Warehouses that keep goods on three-runner plastic pallets still send a person with a pallet truck to carry each one between the floor and low roller tracks. They need a driverless low pallet carrier. It fetches a loaded pallet, carries it along aisles where people walk, and sets it down on the floor or with its outer runners on a pair of tracks. It has to fit between those tracks. Some routes pass under conveyors, so the empty machine must be low.

It works indoors on dry, dusty concrete, and charges from 48 V between shifts. The maker is a steel fabricator and machine shop. It has no moulding or press tools for large covers, and its welded frames hold their width to about 0.4 mm a side. The works cost should stay under €16,000.

| Need | Target or limit |
|---|---|
| Yearly volume | 300 |
| Load | 1,000 kg, centred 600 mm from the pallet's near end |
| Pallet | 1,200 x 1,000 x 150 mm, entered at a 1,000 mm end; two tunnels 265 wide and 115 high beside a 170 mm middle runner |
| Roller tracks | 120 mm high, 740 mm clear between them |
| Length with pallet | at most 1,700 mm |
| Turning circle with pallet | at most 2.0 m |
| Height without load | at most 450 mm |
| Own mass | at most 220 kg |
| Speed on the main route, loaded | at least 0.9 m/s |
| Full lift | at most 13 s |
| Life | 50,000 full-load lifts |
| Floor | changes of slope up to 2 % |
| Running time per charge | 6 h |
| Safety | ISO 3691-4 |

**Design reasoning**

**What the tunnels and tracks leave**

The pallet stands on the floor, so the machine must work inside two tunnels 115 mm high. To clear a 120 mm track, the lifting face must pass 120 + 115 = 235 mm. I set it at 86 mm lowered and 260 mm raised. That leaves 29 mm on entry and 25 mm over the track. Each fork is 204 mm wide at its nose, 18 mm clear of the middle runner.

Each fork carries 5 kN. The laden machine weighs about 1,200 kg.

**Where the wheels go**

| Layout | Result at the limits |
|---|---|
| Counterbalanced head, no wheels in the forks | 1,000 kg stands 0.6 m out; 200 kg of machine would need its centre 3 m behind the wheels |
| Drive wheels in the head, castors in the forks | turns about a point near the head: the far pallet corner sweeps about 1.44 m, a 2.9 m circle |
| Drive wheels in the forks, 480 mm from the pallet's near end | the far corner sweeps √(720² + 500²) = 877 mm, a 1.75 m circle |

The third layout wins. Two wheels driven at different speeds also steer, so there is no steering axis.

**Keeping the drive wheels on the floor**

With castors at both ends of a rigid frame, a 2 % dip leaves the wheels hanging by 0.02 x 598 x 660 / 1,258 = 6.3 mm. Springs do not solve it. Stopping 1,200 kg at 1.5 m/s² on a friction of 0.6 needs 3.0 kN on the tyres, and the empty machine weighs only 2.0 kN, so the springs would lift it.

Instead, wheel and tip castor share a bogie that rocks on two pins. The wheel stands 320 mm ahead of the pins and the castor 278 mm behind, so grip grows with load. The payload puts 9,810 x 780/980 x 278/598 = 3.6 kN on the two tyres. With the machine's own weight I estimate 2.1 kN a tyre and up to 2.5 kN on a tip castor rated at 300 kg. The bogie rocks 1.5° each way; a 2 % change of slope needs about 0.8°.

**174 mm of lift from an 86 mm fork**

A mast on the head would hold 9.81 kN x 0.6 m = 5.9 kN m; under 450 mm its rollers could stand only about 200 mm apart, which loads them with 29 kN. Wedges inside the fork cannot rise further than their own height. Hydraulics would need a pump, hoses and a way to keep two forks level. I choose scissors drawn by a ball screw. Two sets per fork, 686 mm apart, are joined by tie bars, so one screw serves both.

Scissors are weakest when flat. Raising the centre joint of each 280 mm arm by 2.5° helps:

| Fork top | Thrust for 5 kN |
|---|---|
| 86 mm | 36.5 kN |
| 115 mm, at the pallet | 20.5 kN |
| 260 mm | 4.7 kN |

A straight arm would ask 25 kN at the pallet and 54 kN at 86 mm, beyond the 40 kN of the lift drive. The 32 x 5 nut is rated at 26.7 kN. At 20.5 kN it gives (26.7/20.5)³ x 10⁶ / 34 turns = 65,000, even if that thrust lasted the whole stroke.

Two steep taper bearings, one for each direction, take the thrust into a wall that is dowelled to the rails. The gearbox sees torque only. Each drive limits its thrust to 1.15 times what the rated load asks at that height.

Welding scatter must not jam the lift. Only the front top pins locate a fork top. The rear ones float at least 3 mm each way, and the lower sliders have 0.4 mm a side.

**Torque and force, axis by axis**

| Axis | Needs | Has |
|---|---|---|
| Wheel | 2 % slope and 2 % rolling drag: 471 N, or 9.4 N m a wheel | 1.9 x 12 x 0.92 = 21 N m rated, 55 peak |
| Lift screw | 20.5 kN at the pallet, 36.5 at the bottom | 1.27 x 30 x 0.94 x 2π x 0.9 / 0.005 = 40 kN |
| Turn on the spot | castor drag on about 4,900 N m of load times arm | 2 x 525 N x 0.198 m = 208 N m, enough for 4 % drag |

A 20:1 lift gearbox would give 27 kN, too little to raise a full load put on the lowered forks. A 40:1 box would take 14.5 s. 30:1 takes 11 s. Friction in joints and sliders comes on top of the thrusts above; at the very bottom it may ask more than the rated 40 kN, though the peak is 48 kN, so a full-load start from there has to be tested.

A 60 mm right-angle gearbox does not fit beside a 44 mm wheel between cheeks 80 mm apart. It stands behind the wheel, and three spur gears bridge the 79 mm. The wheel runs in its own 6203 and 6003 bearings, which share its 2.1 kN about equally.

The payload puts 4,905 x 200/980 = 1.0 kN on a head castor, which bends the two 10 mm rails of a fork with at most about 500 N m at the front slots, 0.5 m away. The lift screw's thrust stretches them there with 42 kN at most. Together that is at most about 500,000 / 15,800 + 42,000 / 960 = 75 MPa. Even tripled at the slots' corners, 225 MPa stays under the 355 MPa yield of S355.

**Pieces for 300 machines a year**

A mould for a cover this size might cost €60,000, or €200 a machine in the first year. The cost aim therefore decides for a bent steel shell. Of the covers only the console is plastic, formed over one simple male tool.

| Pieces | Material | Process and what it asks |
|---|---|---|
| Side rails, fork tops, top rails | S355 | laser-cut, fork tops bent, welded; slots milled, pivots and pin threads finished in line after welding |
| Fork floors, back wall, deck, belly plate, skirt, bumper band | S235 | laser-cut, bent where needed, welded, coated |
| Shell wall and shoulders | DC01, 2 mm | laser-cut, bent, corners welded |
| Console insert | ABS | thermoformed; sloping sides |
| Scissor arms, bogie cheeks | 42CrMo4 | laser-cut from hardened and tempered plate, reamed in jigs |
| Lift and bogie pins, axles, crossheads, thrust walls | 42CrMo4 | turned or milled |
| Sliders, guide posts | phosphor bronze | milled or turned from bar |
| Gear cases, bell and bearing housings | 6061-T6 | milled or turned; seats bored in one set-up |
| Gears | 16MnCr5 | hobbed, case-hardened, bores ground |
| Wheel hub; tyre | C45; hot-cast polyurethane | turned; cast on |

Motors, gearboxes, screws, bearings, castors, drives and sensors are bought.

**Power, people and leads**

The battery is 48 V, 30 Ah lithium iron phosphate, 14 kg. Two contacts under the head charge it at 20 A: 30 x 0.95 / 20 = 1.4 h between shifts. Lead-acid at about 35 Wh/kg would weigh 41 kg and take the machine to 227 kg, over the limit.

A safety scanner in the head watches 185°. Full speed is allowed only head first, with the pallet above its scan plane. No safety scanner fits a fork. Forks first, the machine is held to 0.2 m/s and foam bumpers stop it. Small lidars watch the flanks, but they are not safety-rated.

Motor leads run along the outer rails and sensor leads along the inner ones, then up through lined holes in the deck. Nothing electric rides on the fork tops, so no lead has to follow the lift.

**Building it and changing a wheel**

1. Weld the frame, finish its holes and coat it.
2. Build each lift on the bench, lower it between the rails, shim and dowel it.
3. Lower in the bogies and fit their pins and castors.
4. Lower the fork tops over their sliders, slide them home and screw in the top pins.
5. Fit electrics, battery, skirt, shell and console.

For a wheel change the bogie lifts out once its motor leads are unplugged and the fork top, tip castor and two pins are off. One cheek and an end screw then free the wheel, and the gear case stays shut.

**Check against the brief**

| Target | Verdict |
|---|---|
| 300 a year | met: no piece needs a press tool or large mould |
| 1,000 kg at 600 mm | to be tested: castors, rails and lift screw pass by calculation |
| Pallet tunnels | met: 86 mm high, 204 wide |
| Tracks | met: pallet underside at 145 mm; 668 mm over the safety edge |
| Length | met: 1,520 mm |
| Turning circle | size met, 1.75 m; turning fully laden to be tested |
| Height | met: 379 mm with the key in |
| Mass | 200 kg estimated; to be weighed |
| Speed | met head first: 250 rpm x π x 80 mm = 1.05 m/s |
| Full lift | met: 91 mm at 8.3 mm/s = 11 s |
| 50,000 lifts | screw met; bearings, sliders and bushes to be tested in dust |
| 2 % slope change | met: a crest takes about 5 of the 8 mm under the rails |
| 6 h | not shown: allows 48 x 30 x 0.95 / 6 = 228 W on average, but laden driving at 2 % drag takes 235 N x 1.05 m/s = 247 W at the wheels alone; the buyer must be asked for the share of such driving, and the battery sized to it |
| ISO 3691-4 | not met: flanks and scissors are unprotected, and the bumper and edge stops and the misplaced load below must change too; the rest to be tested |
| €16,000 | not costed; the sheet-steel shell serves it, but bought parts, machining and assembly must be priced before release |

The first of these weak spots stays open until a laden turning test; the other four must change:
- Castor drag above 4 % when turning laden needs more than rated torque, and a grip above 525 / 2,100 = 0.25. If either is lacking, easier-running castors must come in; stronger wheel motors would cure only a lack of torque.
- Empty, the tyres bear only about a quarter of the weight, so a stop by the bumpers, or by the head's safety edge while docking, needs a friction of 0.6. Dusty concrete may not give that, so the forks-first limit must fall to 0.1 m/s and the docking limit from 0.1 to 0.05 m/s, where 0.6 / 4 = 0.15 is enough. The head scanner's 1 m/s² stop needs about 0.4 when empty, so its field must be set from stops measured on such a floor.
- The flanks have no rated sensor. Rated detection along both must stop turning and lowering, but not for the tracks or for the pallet's own outer runners as they come down; how it tells these from a foot, its fit in the 36 mm beside each track, and its price, have to be worked out.
- The raised scissors are open at the sides, with neither a guard nor a sounder. They need folding side guards, and a sounder that starts before the lift moves; how the guards fold into an 86 mm fork has to be worked out.
- A full load about 280 mm too far toward the tips begins to lift the head. A switch at each bogie's stop must then halt the machine and allow only lowering.

The model below still lacks these four changes. All four must be in it before a machine is released to work among people.

design.py (build123d, millimetres) builds the pieces and their assembly, and ends with product, the parts list, where each made piece names the folder of its shop programs. Its other words: bodies: what moves as one, the first standing still; joins: how the copies of a body hold; joints: a tree, each at 0 in the pose drawn; stops: copies that meet at the end of a range; loops: pins that close a linkage; couples: gears, screws, belts and cables; rolls: how it runs on the floor; cables: drawn only; order: each copy with the way it comes from, and how far; show: about six seconds of the product at work; along: threaded on before the wire is fixed; carries: the load of its use; yearly: how many are made in a year; spec: the ratings, loads, sizes and flows of such a product; drives: what moves each axis; tools: tool points with their payload. Part 1 of 5:

FILE: design.py
"""Low pallet robot: a drive head and two forks, each with a drive wheel on a bogie and a double scissor lift."""
import math
from functools import cache

from build123d import *


# The robot is laid out with x from the fork tips to the head, x = 0 at the pallet's edge; side -1 is its right.
# It stands turned by HEADING, with its head toward -y.
HEADING = Rot(0, 0, -90)
SIDES = (-1, 1)
PITCH = {3: 0.5, 4: 0.7, 5: 0.8, 6: 1, 8: 1.25, 10: 1.5}
CLEAR = {3: 3.4, 4: 4.5, 5: 5.5, 6: 6.6, 8: 9, 10: 11}
SUNK_HEAD = 2.24  # ISO 10642 head, in diameters
RUN, SNUG = 0.04, 0.02  # a pin's play in its bush, and a spigot's in its seat
PRESS = 0.03  # the interference of a ground pin
K6, M7, N7, LEAD_IN = 0.012, 0.018, 0.025, 0.5  # a ground journal's oversize; the undersize of a ball bearing's seat, and of other bored seats

# Pallet and crates
PALLET_L, PALLET_W, PALLET_H, PALLET_DECK, PALLET_BOARD = 1200, 1000, 150, 35, 25
RUNNER_W, MID_RUNNER_W, BLOCK_L, MID_BLOCK_L, PALLET_WALL = 150, 170, 160, 180, 3.5
CRATE_L, CRATE_W, CRATE_H, LID_H, LID_SKIRT = 600, 400, 338, 12, 24

# Head: outline of the white shell in plan, and its heights
HEAD_HALF, FRONT_X, FRONT_HALF, CORNER_X, CORNER_R = 325, 285, 170, 222, 30
SHELL_T, SHELL_BACK, SHELL_LOW, SHELL_TOP = 2, 35, 115, 286
SHOULDER_IN, SHOULDER_KNEE, SHOULDER_FALL = 150, 215, 8  # the shoulders fall outward from the knee, degrees
NOTCH_TOP, NOTCH_X, NOTCH_FOOT_X = 212, 88, 116
SHELL_SCREWS = [(60, 245), (135, 245), (135, 135)]  # x, z on each side
CHAMFER_ANGLE = math.degrees(math.atan2(FRONT_X - CORNER_X, HEAD_HALF - FRONT_HALF))
INSERT_T, CROWN_T, CONSOLE_TOP = 3.4, 3.1, 335  # a 4 mm sheet, thinned in forming, and most at the crown
CONSOLE_FOOT, CONSOLE_CROWN = (41, 148, 150), (48, 102, 132)  # rear x, front x, half width
INSERT_SCREWS = [(x, e * 162) for x in (70, 255) for e in SIDES]
STOP_AT, KEY_AT, RESET_AT, BUTTON_HOLE = (75, -64), (75, 32), (75, 92), 22.3
SKIRT_T, SKIRT_INSET, SKIRT_LOW, SKIRT_TOP = 4, 3, 20, 130
SCAN_SLOT_END, SCAN_SLOT = 188, (63, 77)  # the slot runs on round both side corners
EDGE_T, EDGE_Z, EDGE_LEAD_Y, LEAD_HOLE = 12, (22, 46), -117, 7
LENS_T, LENS_BACK, LENS_END, LENS_INSETS = 12, 180, 100, (1, 28)  # it ends so far along the chamfer
LAMP_MID, LAMP_PITCH, LAMP_INSET, LAMP_BOARD = 61, 58, 18, (74, 34)
LED_BAY = (46, 10)  # the lens's notch that the LEDs stand in: its length, and the inset of the face that they shine on
BOARD_T, LAMP_SPACERS = 1.6, (3, 5)
SOCKET_HOLE, CLINCH_HOLE = 16.2, 5.4
SOCKET_AT, RELEASE_AT = (46, 178), (72, 178)  # x, z in the right notch

# Frame
FORK_Y, RAIL_T, RAIL_IN, RAIL_LOW, RAIL_TOP, RAIL_X = 205, 10, 84, 8, 78, (-1118, 222)
RAIL_OUT = RAIL_IN + RAIL_T
TIP_LOW, TIP_TOP, TIP_STEP_X = 18, 64, -680  # toward its tip a rail clears the floor while the bogie rocks, and stays under the scanner's plane
FLOOR_T, FLOOR_X, FLOOR_WINDOW, FLOOR_NOTCH = 4, (-832, 112), (-685, -416, 48), -770
FLOOR_TOP = RAIL_LOW + FLOOR_T
MOTOR_HATCH = (-48, 46)  # from x to the floor's end, half width: the lift motor comes out downward
NOSE_T, NOSE_R, NOSE_BACK, NOSE_KNEE, NOSE_X, NOSE_HALF, NOSE_TOP = 8, 8, -1090, -1160, -1196, 66, 56
BUMPER_DEEP, BUMPER_HALF, BUMPER_LOW, BUMPER_LEAD_Z = 30, 100, 22, 34
NOSE_PLATE_T, PLATE_T, CASTOR_PLATE_L = 6, 8, 84
CASTOR_X, CASTOR_H, CASTOR_HOLES, CASTOR_TRAIL, CASTOR_PLATE_T, CASTOR_ROOM = (-1078, 180), 65, (50, 64), 32, 5, 132
CASTOR_WHEEL, CASTOR_TREAD, CASTOR_WEB, CASTOR_AXLE = 50, 22, 8, 12
WALL_X, WALL_T, WALL_R, WALL_FRONT, WALL_FLANGE_TOP = 20, 6, 8, 151, 264
WALL_HALF, WALL_FACE = HEAD_HALF - SHELL_T, WALL_X + WALL_T
CAP_T, CAP_W, CAP_NECK = 3, 28, 8  # it is narrow where the battery lifts out
DECK_T, DECK_INSET = 6, SHELL_T + WALL_T
DECK_TOP = RAIL_TOP + DECK_T
LOOM_HOLE, SENSOR_HOLE, CHARGE_HOLE = (98, 259, 44, 52), (228, 123, 20, 54), (214, 58, 18, 18)  # x, y, length, width
BELLY_T, BELLY_FRONT = 6, 277
LUG_T, LUG_L, LUG_H, LUG_PITCH, LUG_SCREW_Z = 6, 40, 36, 20, 52
SIDE_LUG_X, FRONT_LUG_Y = 173, 91  # two lugs hang behind the scanner's field, and two stand under it

# Fork tops and scissors
FORK_W, FORK_L, FORK_END, TOP_T, TOP_R, TOP_DEEP = 200, 1150, 4, 4, 6, 28
HEEL, TAPE, TAPE_Y, TIP_BEVEL, DRIVER_HOLE = (150, 50), (1120, 38, 0.5), 68, (40, 16), 10
BOGIE_WINDOW = (-640, -414, 48)  # from x to x, half width
FORK_LOW, STROKE, RAISED = 86, 174, 134  # top of the lowered fork, its lift, and the lift as drawn
TRAVEL_LIFT = 110  # from this lift on, the pallet hangs clear above the scanners' plane
PIVOTS, PIN_Z, TOP_PIN_DROP = (-35, -721), 44, 16
ARM_L, ARM_T, ARM_RADII = 280, 10, (15, 18, 11)
ARM_CRANK = 2.5  # degrees: the raised centre eye starts the lower legs at 8 degrees, and takes a third off the screw's thrust
PIN_D, TOP_PIN_D, SLIDER_STEM, BUSH_WALL, SHIM_T = 16, 12, 10, 1, 1
FOOT_SEAT, FOOT_FLANGE, FOOT_PITCH = 22, (50, 26, 4), 35  # the flange's diameter, its width over the flats, its thickness
CENTRE_D, CENTRE_SEAT, CENTRE_BALL, CENTRE_WIDTHS = 15, 26, 22, (12, 9)  # GE 15 C to ISO 12240-1: bore, outside, sphere, widths of inner and outer ring
CENTRE_HEAD, END_WASHER, END_THREAD, CLAMP_GAP = (30, 3), (20, 5), 13, 0.3  # a shaft ends so far short of the rings that its end screw clamps
OUTER_Y, INNER_Y, TIE_Y, TIE_T, TIE_H, TIE_EYE = 74.5, 62.5, 50.5, 8, 16, 13  # lanes from the fork's middle
TIE_IN, TIE_OUT = TIE_Y - TIE_T / 2, TIE_Y + TIE_T / 2
INNER_IN, INNER_OUT, OUTER_IN, OUTER_OUT = [y + e * ARM_T / 2 for y in (INNER_Y, OUTER_Y) for e in SIDES]
BUSH_OUT = INNER_OUT + BUSH_WALL
SLIDER_L, SLIDER_H, TOP_SLIDER_L, TOP_SLIDER_H, TOP_SLIDER_W, SLOT_R = 32, 22, 30, 16, 10, 3.5
SLIDE_PLAY, FRAME_PLAY, GRIP_PLAY = 0.3, 0.4, 0.4  # in a slot, at each side of a welded fork, and along a pin
SLOT_Z = PIN_Z + SLIDE_PLAY / 2  # the lower sliders stand on their tracks, with all their play above them
SLIDER_LIP, TOP_RAIL_H, TRUNNION_END, TRUNNION_SEAT, END_PLAY = 2.5, 23, 83, 19, 0.1
TOP_SHOULDER, TOP_THREAD, TOP_RAIL_END = 14, 7.5, 18
FLOAT_L, FLOAT_WAY, FLOAT_LIP = 20, 3, (21, 2)  # the rear top pin's slider: its length, its room each way, and the height and thickness of its lip
TOP_RAIL_OUT = BUSH_OUT + GRIP_PLAY - TOP_SHOULDER
TOP_RAIL_Y = TOP_RAIL_OUT - TIE_T / 2
CROSS_SHAFT_D = 20
GROOVE = {16: 15.2}  # DIN 471, 1.1 wide


ARM_CHORD = ARM_L * math.cos(math.radians(ARM_CRANK))


def arm_angle(lift):
    """The slope of the line from an arm's foot to its top."""
    return math.degrees(math.asin((FORK_LOW + lift - TOP_PIN_DROP - PIN_Z) / ARM_CHORD))


def span(lift, crank=ARM_CRANK):
    """How far a scissor's feet stand apart; with the crank reversed, its tops."""
    return ARM_L * math.cos(math.radians(arm_angle(lift) + crank))


def drift(lift):
    """How far the fork top's pin stands ahead of the fixed foot."""
    return (span(lift, -ARM_CRANK) - span(lift)) / 2


def leverage(lift):
    """The screw's thrust for each newton on the fork top."""
    return 1 / (span(lift - 0.5) - span(lift + 0.5))


SPAN, SPAN_LOW, SPAN_HIGH = span(RAISED), span(0), span(STROKE)
ARM_ANGLE, DRIFT = arm_angle(RAISED), drift(RAISED)
TOP_Z = FORK_LOW + RAISED
TOP_PIN_Z = TOP_Z - TOP_PIN_DROP
PALLET_Z = TOP_Z + PALLET_DECK - PALLET_H

# Lift drive
SCREW_D, SCREW_LEAD, SCREW_X, SCREW_L, LIFT_RATIO = 32, 5, -362, 178, 30
SEAL_T, SEAL_LAND = 7, 8  # DIN 3760 32 x 52 x 7, and the ground land that it runs on
NUT_D, NUT_L, NUT_FLANGE, NUT_FLANGE_T, NUT_FLATS, NUT_PCD = 50, 65, 80, 12, 62, 65  # DIN 69051
CROSSHEAD_L, NUT_FLOAT = 40, 0.5
TAPER_BORE, TAPER_D, TAPER_T, TAPER_PROUD = 25, 52, 16.25, 2  # 30205 C, whose steep cone bears 50 kN along the axis
LOCK_NUT = (38, 10)
THRUST_X, THRUST_T, THRUST_LOW, THRUST_BORE, THRUST_SHIM_T = SCREW_X + SEAL_LAND, 46, 13, 42, 0.5
THRUST_HALF, TAPER_SPAN = RAIL_IN - THRUST_SHIM_T, THRUST_T - SEAL_LAND + TAPER_PROUD
CUP_DEPTHS = (TAPER_T + SEAL_LAND, TAPER_T - TAPER_PROUD)  # of the front and the rear seat
NIPPLE_X, NIPPLE_WELL, NIPPLE_THREAD = (CUP_DEPTHS[1] - CUP_DEPTHS[0] - THRUST_T) / 2, (12, 2), 5.5  # DIN 3405, M6, between the cups
COVER_FLANGE, COVER_BODY, COVER_ROOM, COVER_SPIGOT, COVER_PITCH = (80, 60, 6), (56, 18), (46, 14), 1.5, 48  # flange as on the foot pin; diameters and lengths
COVER_MOUTH = (49, 3)  # diameter and depth of the room for the rear 30205's cage
THRUST_SCREW, THRUST_DOWEL, DOWEL_D, DOWEL_L = (-13, 42), (-33, PIN_Z), 16, 26  # x from the wall's face, z; the dowel lies on the line of thrust
THRUST_SLOT, THRUST_NOTCH_Z = (42, 60, 57), 26
BELL_X, BELL_L, BELL_W, BELL_TOP, BELL_BORE, BELL_PILOT = SCREW_X + SCREW_L + 2, 50, 72, 75, 47, 40
BELL_FEET = [(x, e * 14) for x in (10, 40) for e in SIDES]
COUPLING_D, COUPLING_L, COUPLING_BORE, COUPLING_FLOAT = 45, 44, 16, 1
KEY_W, KEY_SEAT, KEY_HUB = 5, 3, 2.3  # DIN 6885
SERVO_W, SERVO_PCD, SERVO_SPIGOT, SERVO_SHAFT, SERVO_FLANGE = 60, 70, 50, 14, 8  # 60 mm servo flange
LIFT_BOX_L, LIFT_STACK, DRIVE_STACK, BRAKE_L, ENCODER_L = 90, 88, 113, 36, 26
SWITCH_H, SWITCH_PITCH, SWITCH_GAP = 16, 30, 1  # the inner arm's foot passes over the upper switch, and trips it 6 before the stop
SWITCH_SET, SWITCH_BEYOND = 2, 2  # a switch slides so far in its slots, and stands so far past the foot's last place
FLAG_L = 65  # the tie bar's flag covers the travel switch from TRAVEL_LIFT to the top
DOWN_SWITCH_AT, DOWN_SWITCH_L = (10.5, 97), 50  # x and z of its face, which the fork top's heel covers up to a lift of 12

# Wheel module
WHEEL_X, WHEEL_Y, WHEEL_D, WHEEL_W, HUB_D, AXLE_D = -480, -7, 80, 44, 66, 17
WHEEL_Z = WHEEL_D / 2
MODULE, PINION_TEETH, IDLER_TEETH, GEAR_TEETH, GEAR_W, BACKLASH, BOX_RATIO = 1.5, 22, 25, 33, 10, 0.1, 8
MOTOR_RISE, IDLER_SHIM_T = 6, 0.3
IDLER_WAY = MODULE * (GEAR_TEETH + IDLER_TEETH) / 2
PINION_WAY = IDLER_WAY + MODULE * (IDLER_TEETH + PINION_TEETH) / 2
TRAIN_ANGLE = 180 - math.degrees(math.asin(MOTOR_RISE / PINION_WAY))
IDLER_AT, PINION_AT = [(way * math.cos(math.radians(TRAIN_ANGLE)), way * math.sin(math.radians(TRAIN_ANGLE))) for way in (IDLER_WAY, PINION_WAY)]
CHEEK_T, CHEEK_IN, CASE_IN, CASE_WALL, CASE_X, CASE_Z = 5, 40, 21, 8, (-119, 34), (-30, 35)
CHEEK_OUT, CASE_T = CHEEK_IN + CHEEK_T, CHEEK_IN - CASE_IN
CASE_BOSS, CASE_BOSS_X = 5, -26  # the case is thicker round the wheel's bearing
CASE_SCREWS = [(26, 26), (26, -22), (-31, 27.5), (-31, -23), (-111, 27), (-111, -16)]
BOX_SPIGOT, BOX_PCD, BOX_L, BOX_BORE_DEPTH, BOX_SHAFT = 40, 56, 100, 5.2, 16
CASE_BEARING, HOUSING_BEARING, BEARING_FLOAT = (40, 12, 35), (35, 10, 30), 0.4  # 6203 and 6003: diameter, width, and the bore of the lip behind it
INNER_RING_D, HUB_L, COLLAR_T, HUB_RECESS_D = 22, 46, 3, 23  # the hub's length takes in the axle's collar
RIM_GROOVES, RIM_GROOVE = (-13, 0, 13), (64, 4)  # their places; diameter and width
HOUSING_D, HOUSING_PILOT, HOUSING_PCD = 62, 40, 53
IDLER_PIN_D, IDLER_STEM, NEEDLE_D = 12, 10, 16  # HK1210

# Bogie: it rocks on two pins, with the drive wheel ahead of them and the tip's castor behind
SWING_X, SWING_Z, SWING_D, SWING_HEAD = -800, 25, 14, (20, 3)
E_CLIP = (12, 23, 1.3)  # DIN 6799: groove, outside, thickness
SWING_LUG, SWING_EYE_T, SWING_LEG_H, SWING_GAP = (50, 26.5, 30), 11, 16, (28, 6.5)  # the gap between its legs: width, corner radius
BAR, BAR_AT, BAR_PITCH = (15, 60), (-428, PIN_Z), 40
STOP_D, STOP_L, STOP_SLOT = 16, 16, (36, 18)  # the thrust cover's peg, and its slot in the nose bar
SWING_RANGE = round(math.degrees((STOP_SLOT[0] - STOP_D) / 2 / (BAR_AT[0] + BAR[0] / 2 - SWING_X)), 1)
BLOCK_X, BLOCK_LOW, BLOCK_PINS, BLOCK_SCREWS = (-892, -837), 10, [(-846, 19), (-882, 55)], [(-882, 19), (-846, 55), (-864, 46)]
BLOCK_PIN = (10, 20)
CHEEK_NOSE, CHEEK_TOP, CHEEK_ARCH = -419, 75, (-776, -665, 16)  # the arch spans the fork's floor: from x to x, height
TIP_PLATE_T, TIP_PLATE_X, TIP_PLATE_HALF = 20, (-1112, -846), 39
GUIDES, GUIDE_D, GUIDE_PLAY = [(-441, 28.5), (-866, 28.5)], 12, 0.3
CABLE_WINDOW_AT, CABLE_WINDOW = (-629, 27), (46, 18)
SIDE_LAMP_AT, SIDE_LAMP_PITCH, SIDE_LAMP_CABLE = (-1015, 24), 116, -45
TIP_SCANNER, TIP_SCANNER_AT, TIP_SCANNER_TURN, TIP_SCANNER_PITCH = (56, 56), (-1144, 64), 120, 32

# Electrics in the head
BATTERY, BATTERY_X = (170, 330, 160), 115
STRAP_T, STRAP_R, STRAP_W, STRAP_FOOT, STRAP_SCREW_Y, PAD_T = 3, 3, 40, 192, 182, 4
BULKHEAD_X, BULKHEAD_T, BULKHEAD_R, BULKHEAD_FOOT = 205, 3, 3, 238
BULKHEAD_SCREWS = [(226, e * y) for y in (83, 185) for e in SIDES]
DRIVE, DRIVE_Y, DRIVE_Z = (110, 70, 34), 233, (145, 221)
COMPUTER, COMPUTER_AT = (140, 96, 45), (-95, 175)
SAFETY, SAFETY_AT = (66, 80, 42), (-211, 178)
BUSBAR, BUSBAR_AT = (110, 26, 22), (0, 265)
MAIN_BOARD, MAIN_BOARD_AT, MAIN_BOARD_HOLES, MAIN_SPACER = (140, 100), (108, 175), (130, 90), 6
CONVERTER_AT, FUSE_AT, CONTACTOR_AT = (162, -235), (165, 207), (152, 258)
CONVERTER_PITCH, FUSE_PITCH, CONTACTOR_PITCH, EAR_T = 88, 66, 54, 4
PRECHARGE, PRECHARGE_AT, PRECHARGE_PITCH = (34, 50, 24), (125, 192), 64  # x, z on the back wall's left flange
SCANNER_X, SCANNER_W, SCANNER_H, SCANNER_BASE, SCANNER_HEAD, SCANNER_PITCH = 237, 80, 80, 36, 66, 60
CAMERA_Z, CAMERA_PITCH, PALLET_SWITCH_AT, SENSOR_D = 52, 80, (70, 52), 12
CONSOLE_SOCKET, CONSOLE_SOCKET_AT = (22, 22, 12), (220, -135)  # under the insert, ahead of the battery
CONTACT_X, CONTACT_BLOCK, CONTACT, CONTACT_Y, CONTACT_PITCH = 125, (120, 130, 8), (90, 30, 4), 28, 56
CONTACT_BLOCK_HOLES, CONTACT_WINDOW, CONTACT_BUSH_D, CONTACT_FLANGE = (100, 112), (84, 80), 8, (12, 2)
PLUG_X, PLUG_LOW, PLUG_PITCH = 60, -30, 10  # the main board's two columns of plugs, from its middle
TOP_PLUGS, TOP_PLUG_Y = (-35, -10, 20), 37  # to the computer, to the safety controller, from the converter
LAMP_PLUG_Y = 18

# Cable lanes on the fork floors, from the fork's middle
POWER_LANE, ENCODER_LANE, LAMP_LANE, SENSOR_LANES = 66, 57.5, 52.8, (-78.5, -73.5, -68.5, -63.5)
RAIL_LANE, LUG_LANE = 80, 50  # beside the tip's castor, and past the bogie's lugs
DECK_RISER_X = 226  # the sensors' leads cross the scanner's plane in the shadow of the rails' ends
CLIP, RAIL_CLIP, CLIP_WALL = (12, 22, 10), (12, 10, 8), 1
LUG_CLIP_X = -700  # these clips keep the tip's leads from under the cheeks' arches
CLIPS = [(x, 61) for x in (LUG_CLIP_X, -550, -470, -180, -10)] + [(x, -71) for x in (LUG_CLIP_X, -560, -470, -320, -130, 60)]
RAIL_CLIPS = (-1005, -940)


# ---------------------------------------------------------------- features that many pieces share
UP = (Align.CENTER, Align.CENTER, Align.MIN)
DOWN = (Align.CENTER, Align.CENTER, Align.MAX)


def grid(length, width):
    return [(e * length / 2, f * width / 2) for e in SIDES for f in SIDES]


def square(pcd):
    return grid(pcd / math.sqrt(2), pcd / math.sqrt(2))


def shifted(points, at):
    return [(at[0] + x, at[1] + y) for x, y in points]


def outline(points, radius=0, plane=Plane.XY):
    """A sketch through corner points, its corners rounded."""
    with BuildSketch(plane) as sketch:
        Polygon(*points, align=None)
        if radius:
            fillet(sketch.vertices(), radius)
    return sketch.sketch


def symmetric(points):
    """Half an outline, completed about the x axis."""
    return [*points, *[(x, -y) for x, y in reversed(points)]]


def turned(*points):
    """Half section of a round piece, as (diameter, z) corners."""
    return outline([(d / 2, z) for d, z in points], plane=Plane.XZ)


def bent_strip(corners, t, r, plane=Plane.XY):
    """Section of bent sheet: its one face runs through the corners, the metal lies to the left of it."""
    points = [Vector(p) for p in corners]
    ways = [(b - a).normalized() for a, b in zip(points, points[1:])]
    lefts = [Vector(-w.Y, w.X) for w in ways]
    mitres = [lefts[0], *[(a + b) / (1 + a.dot(b)) for a, b in zip(lefts, lefts[1:])], lefts[-1]]
    others = [p + m * t for p, m in zip(points, mitres)]
    with BuildSketch(plane) as sketch:
        Polygon(*points, *reversed(others), align=None)
        for k in range(1, len(points) - 1):
            inner, outer = (others[k], points[k]) if ways[k - 1].cross(ways[k]).Z > 0 else (points[k], others[k])
            fillet(sketch.vertices().sort_by_distance(outer)[0], r + t)
            fillet(sketch.vertices().sort_by_distance(inner)[0], r)
    return sketch.sketch


def block(x, y, z, mode=Mode.ADD):
    """A box between two limits on each axis."""
    with Locations((sum(x) / 2, sum(y) / 2, sum(z) / 2)):
        Box(abs(x[1] - x[0]), abs(y[1] - y[0]), abs(z[1] - z[0]), mode=mode)


def rod(d, z0, z1, points=((0, 0),), plane=Plane.XY, mode=Mode.ADD):
    with Locations(plane), Locations(*[(x, y, (z0 + z1) / 2) for x, y in points]):
        Cylinder(d / 2, abs(z1 - z0), mode=mode)


def bore(d, z0, z1, points=((0, 0),), plane=Plane.XY):
    rod(d, z0, z1, points, plane, Mode.SUBTRACT)


def drilled(d, depth, points=((0, 0),), plane=Plane.XY):
    """Blind holes down from the plane, with the drill's point."""
    bore(d, 0, -depth, points, plane)
    with Locations(plane), Locations(*[(x, y, -depth) for x, y in points]):
        Cone(0, d / 2, 0.3 * d, align=DOWN, mode=Mode.SUBTRACT)


def tapped(d, depth, points=((0, 0),), plane=Plane.XY):
    """Blind threads down from the plane; the core hole goes three pitches further."""
    drilled(round(d - PITCH[d] + 0.01, 1), depth + 3 * PITCH[d], points, plane)
    bore(d, 0, -depth, points, plane)


def countersunk(d, depth, points, plane):
    with Locations(plane), Locations(*points):
        CounterSinkHole(CLEAR[d] / 2, SUNK_HEAD * d / 2, depth, 90)


def hub_keyway(d, z):
    block((0, d / 2 + KEY_HUB), (-KEY_W / 2, KEY_W / 2), z, Mode.SUBTRACT)


def keyseat(d, z0, z1):
    """The tool for a shaft's keyway, on its +x side."""
    with BuildSketch(Plane.YZ.offset(d / 2 - KEY_SEAT)) as slot:
        with Locations((0, (z0 + z1) / 2)):
            SlotOverall(abs(z1 - z0), KEY_W, rotation=90)
    return slot.sketch


def facing(x, y, z, way, x_dir=None):
    return Plane((x, y, z), x_dir=x_dir or ((0, 1, 0) if way[0] else (1, 0, 0)), z_dir=way)


# ---------------------------------------------------------------- welded frame
def slot_ends(pivot, length):
    return pivot - SPAN_LOW - length / 2, pivot - SPAN_HIGH + length / 2


FOOT_SCREWS = [(e * FOOT_PITCH / 2, 0) for e in SIDES]


@cache
def make_side_rail():
    """Lies in x and z of the robot. The ends of its two slots stop the lift."""
    tip, head = RAIL_X
    through = -RAIL_T, RAIL_T
    with BuildPart() as rail:
        with BuildSketch():
            Polygon((tip, TIP_LOW), (FLOOR_X[0], RAIL_LOW), (head, RAIL_LOW), (head, RAIL_TOP), (TIP_STEP_X + RAIL_TOP - TIP_TOP, RAIL_TOP), (TIP_STEP_X, TIP_TOP), (tip, TIP_TOP), align=None)
            for x0, x1 in (slot_ends(x, SLIDER_L) for x in PIVOTS):
                with Locations(((x0 + x1) / 2, SLOT_Z)):
                    RectangleRounded(x1 - x0, SLIDER_H, SLOT_R, mode=Mode.SUBTRACT)
        extrude(amount=RAIL_T / 2, both=True)
        bore(FOOT_SEAT, *through, [(x, PIN_Z) for x in PIVOTS])
        bore(5, *through, [at for x in PIVOTS for at in shifted(FOOT_SCREWS, (x, PIN_Z))])
        bore(CLEAR[10], *through, shifted([THRUST_SCREW], (THRUST_X, 0)))
        bore(DOWEL_D, *through, shifted([THRUST_DOWEL], (THRUST_X, 0)))
        bore(SWING_D, *through, [(SWING_X, SWING_Z)])
        bore(CLEAR[6], *through, GUIDES)
        bore(3, *through, shifted([(e * SIDE_LAMP_PITCH / 2, 0) for e in SIDES], SIDE_LAMP_AT))
        bore(LEAD_HOLE, *through, shifted([(SIDE_LAMP_CABLE, 0)], SIDE_LAMP_AT))
    return rail.part


@cache
def make_swing_lug():
    """z = 0 stands on the fork's floor, y = 0 against the rail. Its eye carries the bogie's pin close to the cheek; its legs pass under the outer arm."""
    (wide, deep, high), legs = SWING_LUG, SWING_LUG[1] - SWING_EYE_T
    with BuildPart() as lug:
        block((-wide / 2, wide / 2), (-deep, 0), (0, high))
        block((-wide, wide), (-legs, 0), (SWING_LEG_H, high), Mode.SUBTRACT)
        with BuildSketch():
            RectangleRounded(SWING_GAP[0], 2 * legs, SWING_GAP[1])
        extrude(amount=high, mode=Mode.SUBTRACT)
        bore(SWING_D, 0, deep, [(0, SWING_Z - FLOOR_TOP)], Plane.XZ)
    return lug.part


SWITCHES = [(PIVOTS[0] - span(TRAVEL_LIFT) + TIE_EYE, TIE_Y), (PIVOTS[0] - SPAN_HIGH + SWITCH_BEYOND, INNER_Y)]  # x and lane: travel height, upper limit


@cache
def make_fork_floor():
    x0, x1, half = FLOOR_WINDOW
    with BuildPart() as floor:
        with BuildSketch():
            with Locations((sum(FLOOR_X) / 2, 0)):
                Rectangle(FLOOR_X[1] - FLOOR_X[0], 2 * RAIL_IN)
            with Locations(((x0 + x1) / 2, 0)):
                RectangleRounded(x1 - x0, 2 * half, 6, mode=Mode.SUBTRACT)
            with Locations((FLOOR_X[1], 0)):
                RectangleRounded(2 * (FLOOR_X[1] - MOTOR_HATCH[0]), 2 * MOTOR_HATCH[1], 6, mode=Mode.SUBTRACT)
            with Locations((FLOOR_X[0], 0)):
                RectangleRounded(2 * (FLOOR_NOTCH - FLOOR_X[0]), 2 * half, 6, mode=Mode.SUBTRACT)
        extrude(amount=FLOOR_T)
        countersunk(4, FLOOR_T, [(BELL_X + x, y) for x, y in BELL_FEET], facing(0, 0, 0, (0, 0, -1)))
        bore(3, 0, FLOOR_T, [p for x, y in SWITCHES for p in shifted(grid(SWITCH_PITCH, 2 * y), (x, 0))])
    return floor.part


@cache
def make_fork_nose():
    """It laps the rails, and is wider than the fork top and every screw behind it."""
    half = RAIL_OUT + NOSE_T
    with BuildPart() as nose:
        extrude(bent_strip(symmetric([(NOSE_BACK, half), (NOSE_KNEE, half), (NOSE_X, NOSE_HALF)]), NOSE_T, NOSE_R, Plane.XY.offset(TIP_LOW)), NOSE_TOP - TIP_LOW, dir=(0, 0, 1))
        bore(LEAD_HOLE, NOSE_X, NOSE_X + NOSE_T, [(0, BUMPER_LEAD_Z)], Plane.YZ)
    return nose.part


TIP_SCANNER_HOLES = [(e * TIP_SCANNER_PITCH / 2, 0) for e in SIDES]


def tip_scanner_place(side):
    """The scanner stands outboard on the nose plate; its x points to its lead."""
    return Pos(TIP_SCANNER_AT[0], side * TIP_SCANNER_AT[1], TIP_LOW + NOSE_PLATE_T) * Rot(0, 0, -side * TIP_SCANNER_TURN)


@cache
def make_nose_plate():
    """It ties the rails' tips round the castor, and fits either fork."""
    mitre = NOSE_T * math.tan(math.radians(22.5))
    half = [(RAIL_X[0], RAIL_OUT), (NOSE_KNEE + mitre, RAIL_OUT), (NOSE_X + NOSE_T, NOSE_HALF - mitre)]
    screws = [tuple((tip_scanner_place(s) * Pos(*at)).position)[:2] for s in SIDES for at in TIP_SCANNER_HOLES]
    with BuildPart() as plate:
        extrude(outline(symmetric(half)), NOSE_PLATE_T, dir=(0, 0, 1))
        fillet([e for e in plate.edges().filter_by(Axis.Z) if e.center().X < RAIL_X[0] - 1], NOSE_R + 1)
        bore(CASTOR_ROOM, 0, NOSE_PLATE_T, [(CASTOR_X[0], 0)])
        countersunk(5, NOSE_PLATE_T, screws, facing(0, 0, 0, (0, 0, -1)))
    return plate.part


@cache
def make_castor_plate():
    with BuildPart() as plate:
        Box(CASTOR_PLATE_L, 2 * RAIL_IN, PLATE_T, align=UP)
        bore(6, 0, PLATE_T, grid(*CASTOR_HOLES))
    return plate.part


def head_corners(inset, back):
    """The head's outline in plan, so far inside the shell's face, from the right rear to the left rear."""
    side = (CORNER_X - inset * math.tan(math.radians(45 - CHAMFER_ANGLE / 2)), inset - HEAD_HALF)
    front = (FRONT_X - inset, inset * math.tan(math.radians(CHAMFER_ANGLE / 2)) - FRONT_HALF)
    return symmetric([(back, inset - HEAD_HALF), side, front])


def head_plan(inset, back):
    with BuildSketch() as plan:
        Polygon(*head_corners(inset, back), align=None)
        fillet([v for v in plan.vertices() if v.X > back + 1], CORNER_R - inset)
    return plan.sketch


def on_chamfer(side, along, inset, z=0):
    """A place on the head's chamfer, so far along from the side corner; its y points inward."""
    return Pos(CORNER_X, side * HEAD_HALF, z) * Rot(0, 0, 90 + side * CHAMFER_ANGLE) * Pos(-side * along, inset)


def chamfer_face(side, along, inset, z):
    """The same place, with its z pointing outward."""
    return on_chamfer(side, along, inset, z) * Rot(90, 0, 0)


def roof(drop, half=HEAD_HALF + 5):
    """Corners in y and z of the line that lies so far under the shoulders' top face."""
    knee = (SHOULDER_KNEE - drop * math.tan(math.radians(SHOULDER_FALL / 2)), SHELL_TOP - drop)
    end = (half, knee[1] - (half - knee[0]) * math.tan(math.radians(SHOULDER_FALL)))
    return [end, knee, (-knee[0], knee[1]), (-end[0], end[1])]


def above_roof(drop):
    return outline([*roof(drop), (-HEAD_HALF - 5, CONSOLE_TOP), (HEAD_HALF + 5, CONSOLE_TOP)], plane=Plane.YZ)


DRIVE_HOLES = [(e * (DRIVE[0] / 2 - 5), 0) for e in SIDES]
LAMP_SCREWS = [(s, LAMP_MID + e * LAMP_PITCH / 2) for s in SIDES for e in SIDES]
CONVERTER_SCREWS = shifted([(0, e * CONVERTER_PITCH / 2) for e in SIDES], CONVERTER_AT)
FUSE_SCREWS = shifted([(e * FUSE_PITCH / 2, 0) for e in SIDES], FUSE_AT)
CONTACTOR_SCREWS = shifted([(0, e * CONTACTOR_PITCH / 2) for e in SIDES], CONTACTOR_AT)
PRECHARGE_HOLES = [(0, e * PRECHARGE_PITCH / 2) for e in SIDES]
DRIVE_SCREWS = [p for s in SIDES for z in DRIVE_Z for p in shifted(DRIVE_HOLES, (s * DRIVE_Y, z))]
BUSBAR_HOLES, COMPUTER_HOLES = [[(e * (size[0] / 2 + 6), 0) for e in SIDES] for size in (BUSBAR, COMPUTER)]
SAFETY_HOLES = [(0, e * (SAFETY[1] / 2 + 6)) for e in SIDES]
COMPUTER_SCREWS, BUSBAR_SCREWS = shifted(COMPUTER_HOLES, COMPUTER_AT), shifted(BUSBAR_HOLES, BUSBAR_AT)
REAR_UNIT_SCREWS = shifted(SAFETY_HOLES, SAFETY_AT)


@cache
def make_back_wall():
    through = (WALL_X - 1, WALL_FACE + 1)
    with BuildPart() as wall:
        extrude(bent_strip(symmetric([(WALL_FRONT, WALL_HALF), (WALL_X, WALL_HALF)]), WALL_T, WALL_R, Plane.XY.offset(SKIRT_LOW)), SHELL_TOP - SKIRT_LOW, dir=(0, 0, 1))
        extrude(above_roof(SHELL_T + CAP_T), FRONT_X, dir=(1, 0, 0), mode=Mode.SUBTRACT)
        for s in SIDES:
            block((0, FRONT_X), (s * (WALL_HALF - 14), s * HEAD_HALF), (WALL_FLANGE_TOP, SHELL_TOP), Mode.SUBTRACT)
            block(through, (s * FORK_Y - RAIL_OUT, s * FORK_Y + RAIL_OUT), (0, RAIL_TOP), Mode.SUBTRACT)
        with BuildSketch(Plane.YZ.offset(WALL_X)):
            with Locations((0, CAMERA_Z)):
                SlotOverall(CAMERA_PITCH - 16, 14)
        extrude(amount=WALL_T, mode=Mode.SUBTRACT)
        bore(CLEAR[4], *through, [(e * CAMERA_PITCH / 2, CAMERA_Z) for e in SIDES], Plane.YZ)
        bore(SENSOR_D + 0.5, *through, [(e * PALLET_SWITCH_AT[0], PALLET_SWITCH_AT[1]) for e in SIDES], Plane.YZ)
        bore(SENSOR_D + 0.5, *through, [(s * FORK_Y, DOWN_SWITCH_AT[1]) for s in SIDES], Plane.YZ)
        bore(4, *through, DRIVE_SCREWS, Plane.YZ)
        bore(5, -HEAD_HALF, HEAD_HALF, SHELL_SCREWS, Plane.XZ)
        bore(4, -HEAD_HALF, 0, shifted(PRECHARGE_HOLES, PRECHARGE_AT), Plane.XZ)
        bore(SOCKET_HOLE, 0, HEAD_HALF, [SOCKET_AT], Plane.XZ)
        bore(SENSOR_D + 0.5, 0, HEAD_HALF, [RELEASE_AT], Plane.XZ)
    return wall.part


@cache
def make_wall_cap():
    with BuildPart() as cap:
        extrude(bent_strip(roof(SHELL_T, WALL_HALF - 0.5), CAP_T, CAP_T, Plane.YZ.offset(WALL_X)), CAP_W, dir=(1, 0, 0))
        with BuildSketch():
            with Locations((WALL_X + CAP_W, 0)):
                RectangleRounded(2 * (CAP_W - CAP_NECK), BATTERY[1] + 10, 6)
        extrude(amount=SHELL_TOP, mode=Mode.SUBTRACT)
    return cap.part


@cache
def make_deck():
    with BuildPart() as deck:
        extrude(head_plan(DECK_INSET, WALL_FACE), DECK_T, dir=(0, 0, 1))
        chamfer(deck.edges().filter_by(Axis.Z).group_by(Axis.X)[0], WALL_R + 1)
        with BuildSketch():
            for x, y, length, width in (LOOM_HOLE, SENSOR_HOLE, CHARGE_HOLE):
                with Locations((x, y), (x, -y)):
                    RectangleRounded(length, width, 8)
            with Locations((FRONT_X, 0)):
                RectangleRounded(2 * (FRONT_X - SCANNER_X) + SCANNER_HEAD + 6, SCANNER_W, 4)
        extrude(amount=DECK_T, mode=Mode.SUBTRACT)
        bore(6, 0, DECK_T, [(BATTERY_X, e * STRAP_SCREW_Y) for e in SIDES])
        bore(5, 0, DECK_T, BULKHEAD_SCREWS)
        bore(4, 0, DECK_T, CONVERTER_SCREWS + FUSE_SCREWS + CONTACTOR_SCREWS)
        bore(3, 0, DECK_T, [tuple(on_chamfer(s, along, LAMP_INSET).position)[:2] for s, along in LAMP_SCREWS])
    return deck.part


@cache
def make_belly_plate():
    with BuildPart() as plate:
        with BuildSketch():
            with Locations(((WALL_FACE + BELLY_FRONT) / 2, 0)):
                Rectangle(BELLY_FRONT - WALL_FACE, 2 * (FORK_Y - RAIL_OUT))
            with Locations((CONTACT_X, 0)):
                RectangleRounded(*CONTACT_WINDOW, 6, mode=Mode.SUBTRACT)
        extrude(amount=BELLY_T)
        bore(5, 0, BELLY_T, shifted(grid(*CONTACT_BLOCK_HOLES), (CONTACT_X, 0)))
        bore(CLEAR[4], 0, BELLY_T, shifted(grid(SCANNER_PITCH, SCANNER_PITCH), (SCANNER_X, 0)))
    return plate.part


LUG_HOLES = [(e * LUG_PITCH / 2, 0) for e in SIDES]
SKIRT_LUGS = [*[facing(SIDE_LUG_X, s * (HEAD_HALF - SKIRT_INSET - SKIRT_T), LUG_SCREW_Z, (0, s, 0), (-s, 0, 0)) for s in SIDES],
              *[facing(FRONT_X - SKIRT_INSET - SKIRT_T, s * FRONT_LUG_Y, LUG_SCREW_Z, (1, 0, 0), (0, -1, 0)) for s in SIDES]]


@cache
def make_skirt_lug():
    with BuildPart() as lug:
        with Locations((0, RAIL_TOP - LUG_H / 2 - LUG_SCREW_Z)):
            Box(LUG_L, LUG_H, LUG_T, align=DOWN)
        bore(6, 0, -LUG_T, LUG_HOLES)
    return lug.part


# ---------------------------------------------------------------- covers and lamps
@cache
def make_shell_wall():
    notch = [(0, 0), (0, NOTCH_TOP), (NOTCH_X, NOTCH_TOP), (NOTCH_FOOT_X, SHELL_LOW), (NOTCH_FOOT_X, 0)]
    with BuildPart() as wall:
        extrude(bent_strip(head_corners(0, SHELL_BACK), SHELL_T, CORNER_R - SHELL_T, Plane.XY.offset(SHELL_LOW)), SHELL_TOP - SHELL_LOW, dir=(0, 0, 1))
        with BuildSketch(Plane.YZ):
            Polygon(*roof(SHELL_T), (-HEAD_HALF - 5, CONSOLE_TOP), (HEAD_HALF + 5, CONSOLE_TOP), align=None)
            Rectangle(2 * SHOULDER_IN, 2 * SHELL_TOP, mode=Mode.SUBTRACT)  # between the shoulders it rises to the insert
        extrude(amount=FRONT_X, dir=(1, 0, 0), mode=Mode.SUBTRACT)
        extrude(outline(notch, 4, Plane.XZ), HEAD_HALF, both=True, mode=Mode.SUBTRACT)
        bore(CLEAR[5], -HEAD_HALF, HEAD_HALF, SHELL_SCREWS, Plane.XZ)
    return wall.part


@cache
def make_left_shoulder():
    with BuildPart() as shoulder:
        extrude(bent_strip([*roof(0)[:2], (SHOULDER_IN, SHELL_TOP)], SHELL_T, SHELL_T, Plane.YZ), FRONT_X, dir=(1, 0, 0))
        extrude(head_plan(0, SHELL_BACK), SHELL_TOP, dir=(0, 0, 1), mode=Mode.INTERSECT)
        bore(CLINCH_HOLE, 0, SHELL_TOP, INSERT_SCREWS)  # for M4 clinch nuts
    return shoulder.part


@cache
def make_right_shoulder():
    with BuildPart() as shoulder:
        add(mirror(make_left_shoulder(), Plane.XZ, mode=Mode.PRIVATE))
    return shoulder.part


@cache
def console(under, margin=0):
    """The insert as a solid lump, its faces set so far under the outer skin; z = 0 is the shoulders' top."""
    high = CONSOLE_TOP - SHELL_TOP - (CROWN_T if under else INSERT_T)
    limits = []
    for foot, crown, way in zip(CONSOLE_FOOT, CONSOLE_CROWN, (1, -1, -1)):
        slope = (crown - foot) / high
        start = foot + way * under * math.hypot(1, slope) - slope * under
        limits.append((start, start + slope * high))
    level = INSERT_T - under
    with BuildPart() as lump:
        for k in (0, 1):
            with BuildSketch(Plane.XY.offset(level + k * high)):
                with Locations(((limits[0][k] + limits[1][k]) / 2, 0)):
                    Rectangle(limits[1][k] - limits[0][k], 2 * limits[2][k])
        loft(ruled=True)
        fillet([e for e in lump.edges() if e.center().Z > level + 1], 10 - under)
        block((WALL_X + 4 - margin, FRONT_X + margin), (-FRONT_HALF - margin, FRONT_HALF + margin), (level - INSERT_T, level))
        fillet(lump.faces().filter_by(Plane.XY).group_by(Axis.Z)[1][0].inner_wires()[0].edges(), 3 + under)
    return lump.part


@cache
def make_top_insert():
    with BuildPart() as insert:
        add(console(0))
        add(console(INSERT_T, 5), mode=Mode.SUBTRACT)
        bore(BUTTON_HOLE, 0, CONSOLE_TOP, [STOP_AT, KEY_AT, RESET_AT])
        bore(5, 0, CONSOLE_TOP, INSERT_SCREWS)
    return insert.part


LENS_Z = DECK_TOP + sum(LAMP_SPACERS) + BOARD_T


def lens_zone(side, grow):
    """What lies between a lens's two ends, in plan."""
    ends = [tuple(on_chamfer(side, LENS_END + grow, inset).position)[:2] for inset in (60, -20)]
    return outline([(LENS_BACK - grow, side * (HEAD_HALF - 60)), *ends, (ends[1][0], side * (HEAD_HALF + 20)), (LENS_BACK - grow, side * (HEAD_HALF + 20))])


def skirt_section(z):
    return bent_strip(head_corners(SKIRT_INSET, WALL_FRONT + 1), SKIRT_T, CORNER_R - SKIRT_INSET - SKIRT_T, Plane.XY.offset(z))


@cache
def make_skirt():
    """Its two feet are welded to the bumper band; the scanner looks out between them."""
    low, high = SCAN_SLOT
    with BuildPart() as skirt:
        extrude(skirt_section(low), SKIRT_TOP - low, dir=(0, 0, 1))
        with BuildSketch(Plane.XZ):
            with Locations((FRONT_X, low)):
                RectangleRounded(2 * (FRONT_X - SCAN_SLOT_END), 2 * (high - low), 5)
        extrude(amount=HEAD_HALF, both=True, mode=Mode.SUBTRACT)
        for s in SIDES:
            extrude(Pos(0, 0, LENS_Z - 0.5) * lens_zone(s, 0.5), LENS_T + 1, dir=(0, 0, 1), mode=Mode.SUBTRACT)
    return skirt.part


@cache
def make_bumper_band():
    with BuildPart() as band:
        extrude(skirt_section(SKIRT_LOW), SCAN_SLOT[0] - SKIRT_LOW, dir=(0, 0, 1))
        bore(LEAD_HOLE, SCANNER_X, FRONT_X, [(EDGE_LEAD_Y, sum(EDGE_Z) / 2)], Plane.YZ)
        for lug in SKIRT_LUGS:
            bore(CLEAR[6], 0, SKIRT_T, LUG_HOLES, lug)
    return band.part


@cache
def make_corner_lens():
    """Drawn for the left corner; turned over, it fits the right. The LEDs shine outward through its opal wall."""
    with BuildPart() as lens:
        extrude(head_plan(LENS_INSETS[0], 0), LENS_T, dir=(0, 0, 1))
        extrude(head_plan(LENS_INSETS[1], 0), LENS_T, dir=(0, 0, 1), mode=Mode.SUBTRACT)
        extrude(lens_zone(1, 0), LENS_T, dir=(0, 0, 1), mode=Mode.INTERSECT)
        with BuildSketch(Plane(on_chamfer(1, LAMP_MID, LENS_INSETS[1]))):
            RectangleRounded(LED_BAY[0], 2 * (LENS_INSETS[1] - LED_BAY[1]), 2)
        extrude(amount=LENS_T, mode=Mode.SUBTRACT)
        bore(CLEAR[3], 0, LENS_T, [tuple(on_chamfer(s, along, LAMP_INSET).position)[:2] for s, along in LAMP_SCREWS[2:]])
    return lens.part


LAMP_BOARD_Y = (-10, LAMP_BOARD[1] - 10)


@cache
def make_lamp_board():
    with BuildPart() as board:
        block((-LAMP_BOARD[0] / 2, LAMP_BOARD[0] / 2), LAMP_BOARD_Y, (0, BOARD_T))
        bore(3.2, 0, BOARD_T, [(e * LAMP_PITCH / 2, 0) for e in SIDES])
    return board.part


@cache
def make_main_board():
    with BuildPart() as board:
        Box(*MAIN_BOARD, BOARD_T, align=UP)
        bore(3.2, 0, BOARD_T, grid(*MAIN_BOARD_HOLES))
    return board.part


# ---------------------------------------------------------------- pieces inside the head
@cache
def make_bulkhead():
    face = BULKHEAD_X + BULKHEAD_T
    half = [(74, 118), (74, DECK_TOP), (92, DECK_TOP), (92, 100), (154, 100), (154, DECK_TOP), (204, DECK_TOP), (204, 122), (250, 122), (250, 238), (72, 238), (72, 281)]
    with BuildPart() as wall:
        extrude(bent_strip([(BULKHEAD_X, SHELL_TOP), (BULKHEAD_X, DECK_TOP), (BULKHEAD_FOOT, DECK_TOP)], BULKHEAD_T, BULKHEAD_R, Plane.XZ), HEAD_HALF, both=True)
        extrude(outline([*half, *[(-y, z) for y, z in reversed(half)]], plane=Plane.YZ), FRONT_X, dir=(1, 0, 0), mode=Mode.INTERSECT)
        bore(CLEAR[5], DECK_TOP, DECK_TOP + BULKHEAD_T, BULKHEAD_SCREWS)
        bore(CLINCH_HOLE, BULKHEAD_X, face, COMPUTER_SCREWS + BUSBAR_SCREWS + REAR_UNIT_SCREWS, Plane.YZ)  # for M4 clinch nuts
        bore(3, BULKHEAD_X, face, shifted(grid(*MAIN_BOARD_HOLES), MAIN_BOARD_AT), Plane.YZ)
    return wall.part


@cache
def make_battery_strap():
    inside, high = BATTERY[1] / 2 + 0.5, BATTERY[2] + PAD_T
    half = [(-STRAP_FOOT, 0), (-inside, 0), (-inside, high)]
    with BuildPart() as strap:
        extrude(bent_strip([*half, *[(-y, z) for y, z in reversed(half)]], STRAP_T, STRAP_R, Plane.YZ), STRAP_W / 2, both=True)
        bore(CLEAR[6], 0, STRAP_T, [(0, e * STRAP_SCREW_Y) for e in SIDES])
    return strap.part


@cache
def make_battery_pad():
    with BuildPart() as pad:
        Box(STRAP_W - 4, BATTERY[1] - 20, PAD_T, align=UP)
    return pad.part


CONTACT_SCREWS = grid(CONTACT_PITCH, 2 * CONTACT_Y)


@cache
def make_contact_block():
    with BuildPart() as insulator:
        with BuildSketch():
            RectangleRounded(*CONTACT_BLOCK[:2], 6)
        extrude(amount=CONTACT_BLOCK[2])
        bore(CLEAR[5], 0, CONTACT_BLOCK[2], grid(*CONTACT_BLOCK_HOLES))
        bore(CONTACT_BUSH_D, 0, CONTACT_BLOCK[2], CONTACT_SCREWS)
    return insulator.part

@cache
def make_charging_contact():
    with BuildPart() as contact:
        with BuildSketch():
            RectangleRounded(*CONTACT[:2], 8)
        extrude(amount=CONTACT[2])
        countersunk(4, CONTACT[2], [(e * CONTACT_PITCH / 2, 0) for e in SIDES], facing(0, 0, 0, (0, 0, -1)))
    return contact.part


@cache
def make_contact_bush():
    """z = 0 stands on the copper. It carries the current and the screw's load through the plastic, which its flange holds."""
    d, (flange, t), high = CONTACT_BUSH_D - 0.1, CONTACT_FLANGE, CONTACT_BLOCK[2]
    with BuildPart() as bush:
        revolve(turned((CLEAR[4], 0), (d, 0), (d, high), (flange, high), (flange, high + t), (CLEAR[4], high + t)), Axis.Z)
    return bush.part


# ---------------------------------------------------------------- fork tops and scissors
LOW_SHIFT = DRIFT - drift(0)  # the fork top stands so much nearer to the head than when it is down


@cache
def make_fork_top():
    """z = 0 is the face under the tapes. The heel stops the pallet; the windows clear the rocking bogie when the fork is down."""
    half, tip, heel = FORK_W / 2, FORK_END - FORK_L, FORK_END + TOP_R
    with BuildPart() as top:
        extrude(bent_strip([(half, -TOP_DEEP), (half, 0), (-half, 0), (-half, -TOP_DEEP)], TOP_T, TOP_R, Plane.YZ.offset(FORK_END)), FORK_L, dir=(-1, 0, 0))
        extrude(bent_strip([(heel, HEEL[1]), (heel, 0), (FORK_END - TOP_R, 0)], TOP_T, TOP_R, Plane.XZ), HEEL[0] / 2, both=True)
        extrude(outline([(tip, -TOP_DEEP), (tip + TIP_BEVEL[0], -TOP_DEEP), (tip, TIP_BEVEL[1] - TOP_DEEP)], plane=Plane.XZ), half, both=True, mode=Mode.SUBTRACT)
        with BuildSketch():
            with Locations((sum(BOGIE_WINDOW[:2]) / 2 + LOW_SHIFT, 0)):
                RectangleRounded(BOGIE_WINDOW[1] - BOGIE_WINDOW[0], 2 * BOGIE_WINDOW[2], 6)
            with Locations((sum(TIP_PLATE_X) / 2 + LOW_SHIFT, 0)):
                RectangleRounded(TIP_PLATE_X[1] - TIP_PLATE_X[0] + 8, 2 * TIP_PLATE_HALF + 6, 6)
        extrude(amount=-TOP_T, mode=Mode.SUBTRACT)
        bore(DRIVER_HOLE, -half, half, [(PIVOTS[0] + DRIFT, TAPE[2] - TOP_PIN_DROP)], Plane.XZ)  # tap and key reach the top pins' threads
    return top.part


TOP_SLOT = (-span(0, -ARM_CRANK) - TOP_SLIDER_L / 2 - 1, 16 - ARM_L / 2)
GATE_X = -span(STROKE, -ARM_CRANK) + TOP_SLIDER_L / 2 + 1  # beyond the slider's travel the slot is open below
FLOAT_SLOT_L = 2 * (TOP_RAIL_END + FLOAT_WAY) + FLOAT_L  # half of it lies in the rail


def top_rail(stock, floats=False):
    x0, x1 = TOP_SLOT
    with BuildPart() as rail:
        with BuildSketch():
            with Locations((TOP_RAIL_END, 0)):
                Rectangle(round(38 - x0), TOP_RAIL_H, align=(Align.MAX, Align.CENTER))
            with Locations(((x0 + x1) / 2, 0)):
                RectangleRounded(x1 - x0 - 2 * stock, TOP_SLIDER_H - 2 * stock, SLOT_R - stock, mode=Mode.SUBTRACT)
            with Locations((GATE_X, 0)):
                Rectangle(x1 - SLOT_R - GATE_X, TOP_RAIL_H, align=(Align.MIN, Align.MAX), mode=Mode.SUBTRACT)
            if floats:
                with Locations((TOP_RAIL_END, 0)):
                    RectangleRounded(FLOAT_SLOT_L - 2 * stock, TOP_SLIDER_H - 2 * stock, SLOT_R - stock, mode=Mode.SUBTRACT)
            else:
                Circle(4, mode=Mode.SUBTRACT)  # M8
        extrude(amount=TIE_T / 2, both=True)
    return rail.part


@cache
def make_top_rail():
    """Its origin is the top pin's thread; the upper slider runs in its slot. The gate lets the slider in, and clears the centre pin."""
    return top_rail(0)


@cache
def make_rear_top_rail():
    """An open slot takes the thread's place: the front pins alone locate the fork top, and the rear ones float along it."""
    return top_rail(0, True)


ARM_EYES = [(0, 0), (ARM_CHORD / 2, ARM_L / 2 * math.sin(math.radians(ARM_CRANK))), (ARM_CHORD, 0)]


def scissor_arm(*bores):
    """Three eyes and the straight edges that touch them."""
    eyes, corners = [(Vector(at), r) for at, r in zip(ARM_EYES, ARM_RADII)], []
    for (a, ra), (b, rb) in zip(eyes, eyes[1:] + eyes[:1]):
        out = (b - a).normalized().rotate(Axis.Z, 90 + math.degrees(math.asin((rb - ra) / (b - a).length)))
        corners += [a + out * ra, b + out * rb]
    with BuildPart() as arm:
        with BuildSketch():
            Polygon(*reversed(corners), align=None)
            for at, r in eyes:
                with Locations(at):
                    Circle(r)
        extrude(amount=ARM_T / 2, both=True)
        for d, at in zip(bores, ARM_EYES):
            bore(d, -ARM_T, ARM_T, [at])
    return arm.part


@cache
def make_outer_arm():
    return scissor_arm(PIN_D + 2 * BUSH_WALL, CENTRE_D, SLIDER_STEM)


@cache
def make_inner_arm():
    return scissor_arm(PIN_D + 2 * BUSH_WALL, CENTRE_SEAT - M7, TOP_PIN_D + 2 * BUSH_WALL)


@cache
def make_tie_bar():
    length = PIVOTS[0] - PIVOTS[1]
    with BuildPart() as bar:
        with BuildSketch() as flat:
            Rectangle(length, TIE_H)
            with Locations((-length / 2, 0), (length / 2, 0)):
                Circle(TIE_EYE)
            fillet([v for v in flat.vertices() if abs(abs(v.Y) - TIE_H / 2) < 0.01], 12)
            with Locations((length / 2 + TIE_EYE, 0)):
                Rectangle(FLAG_L, PIN_Z - FLOOR_TOP - SWITCH_H - SWITCH_GAP, align=Align.MAX)
        extrude(amount=TIE_T / 2, both=True)
        bore(PIN_D, -TIE_T, TIE_T, [(-length / 2, 0), (length / 2, 0)])
    return bar.part


def nose(d, z, way=1):
    """Corners of a shaft's end with its lead-in, going up (1) or starting from below (-1)."""
    return [(d, z - way * LEAD_IN), (d - 2 * LEAD_IN, z), (0, z)][::way]


def clip_groove(size, d, z, way=1):
    """Corners of a circlip's groove that begins at z."""
    return [(d, z), (GROOVE[size], z), (GROOVE[size], z + way * 1.1), (d, z + way * 1.1)][::way]


FOOT_GRIP = RAIL_OUT - OUTER_IN + SHIM_T + GRIP_PLAY


@cache
def foot_pin_blank():
    seat_d, d, shoulder = FOOT_SEAT - SNUG, PIN_D - RUN, RAIL_OUT - OUTER_OUT - GRIP_PLAY
    with BuildPart() as pin:
        revolve(turned(*nose(FOOT_FLANGE[0], -FOOT_FLANGE[2], -1), (FOOT_FLANGE[0], 0), (seat_d, 0), (seat_d, shoulder), (d, shoulder), *clip_groove(PIN_D, d, FOOT_GRIP), *nose(d, FOOT_GRIP + 2.9)), Axis.Z)
    return pin.part


@cache
def make_foot_pin():
    """z = 0 is the rail's outer face. It goes in from outside, and two screws hold its flange."""
    with BuildPart() as pin:
        add(foot_pin_blank())
        Box(2 * FOOT_FLANGE[0], FOOT_FLANGE[1], 4 * FOOT_GRIP, mode=Mode.INTERSECT)
        countersunk(5, FOOT_FLANGE[2], FOOT_SCREWS, facing(0, 0, -FOOT_FLANGE[2], (0, 0, -1)))
    return pin.part


CENTRE_GRIP = ARM_T + SHIM_T + CENTRE_WIDTHS[0]


@cache
def make_centre_pin():
    """z = 0 is the outer arm's face. It is pressed into that arm; its end screw clamps arm, shim and bearing against the head with 20 kN.
    The rated load tilts the clamped faces with 45 N m at most, and they stay shut to 77. The spherical bearing carries 6.4 kN at an even 36 MPa."""
    (head, high), tight, free, end = CENTRE_HEAD, CENTRE_D + PRESS, CENTRE_D - SNUG, CENTRE_GRIP - CLAMP_GAP
    with BuildPart() as pin:
        revolve(turned(*nose(head, -high, -1), (head, 0), (tight, 0), (tight, ARM_T), (free, ARM_T + LEAD_IN), *nose(free, end)), Axis.Z)
        tapped(8, END_THREAD, plane=Plane.XY.offset(end))
    return pin.part


@cache
def make_end_washer():
    """z = 0 bears on a bearing's inner ring, on the scissors' centre pins and on the wheels' axles."""
    d, t = END_WASHER
    with BuildPart() as washer:
        rod(d, 0, t)
        countersunk(8, t, [(0, 0)], Plane.XY.offset(t))
    return washer.part


@cache
def make_float_pin():
    """z = 0 is the outer face of a rear inner arm, which it is pressed into."""
    seat_d, d = TOP_PIN_D + 2 * BUSH_WALL + PRESS, TOP_PIN_D - RUN
    with BuildPart() as pin:
        revolve(turned(*nose(17, -2, -1), (17, 0), (seat_d, 0), *nose(seat_d, ARM_T)[:2], (d, ARM_T), *nose(d, INNER_OUT - TOP_RAIL_OUT + TIE_T)), Axis.Z)
    return pin.part


@cache
def make_float_slider():
    """z = 0 is the face of its lip, which lies between the top rail and the arm, and holds the fork top sideways."""
    with BuildPart() as slider:
        with BuildSketch():
            RectangleRounded(FLOAT_L, TOP_SLIDER_H - SLIDE_PLAY, SLOT_R + 0.5)
        extrude(amount=-TIE_T)
        with BuildSketch():
            RectangleRounded(FLOAT_L, FLOAT_LIP[0], SLOT_R + 0.5)
        extrude(amount=FLOAT_LIP[1])
        bore(TOP_PIN_D, -TIE_T, FLOAT_LIP[1])
    return slider.part


SLIDER_PIN_Y = TOP_RAIL_Y - (TOP_SLIDER_W + GRIP_PLAY) / 2


@cache
def make_slider_pin():
    """The slider turns on it. Its stem is pressed into the outer arm, which so takes the overhang."""
    d, stem, shoulder = TOP_PIN_D - RUN, SLIDER_STEM + PRESS, OUTER_IN - SLIDER_PIN_Y
    with BuildPart() as pin:
        revolve(turned(*nose(15, -2, -1), (15, 0), (d, 0), (d, shoulder), (stem, shoulder), *nose(stem, shoulder + ARM_T)), Axis.Z)
    return pin.part


def spacer(d, bore_d, length):
    with BuildPart() as ring:
        rod(d, 0, length)
        bore(bore_d, 0, length)
    return ring.part


@cache
def make_trunnion_spacer():
    return spacer(22, PIN_D + 0.2, INNER_IN - TIE_OUT - GRIP_PLAY)
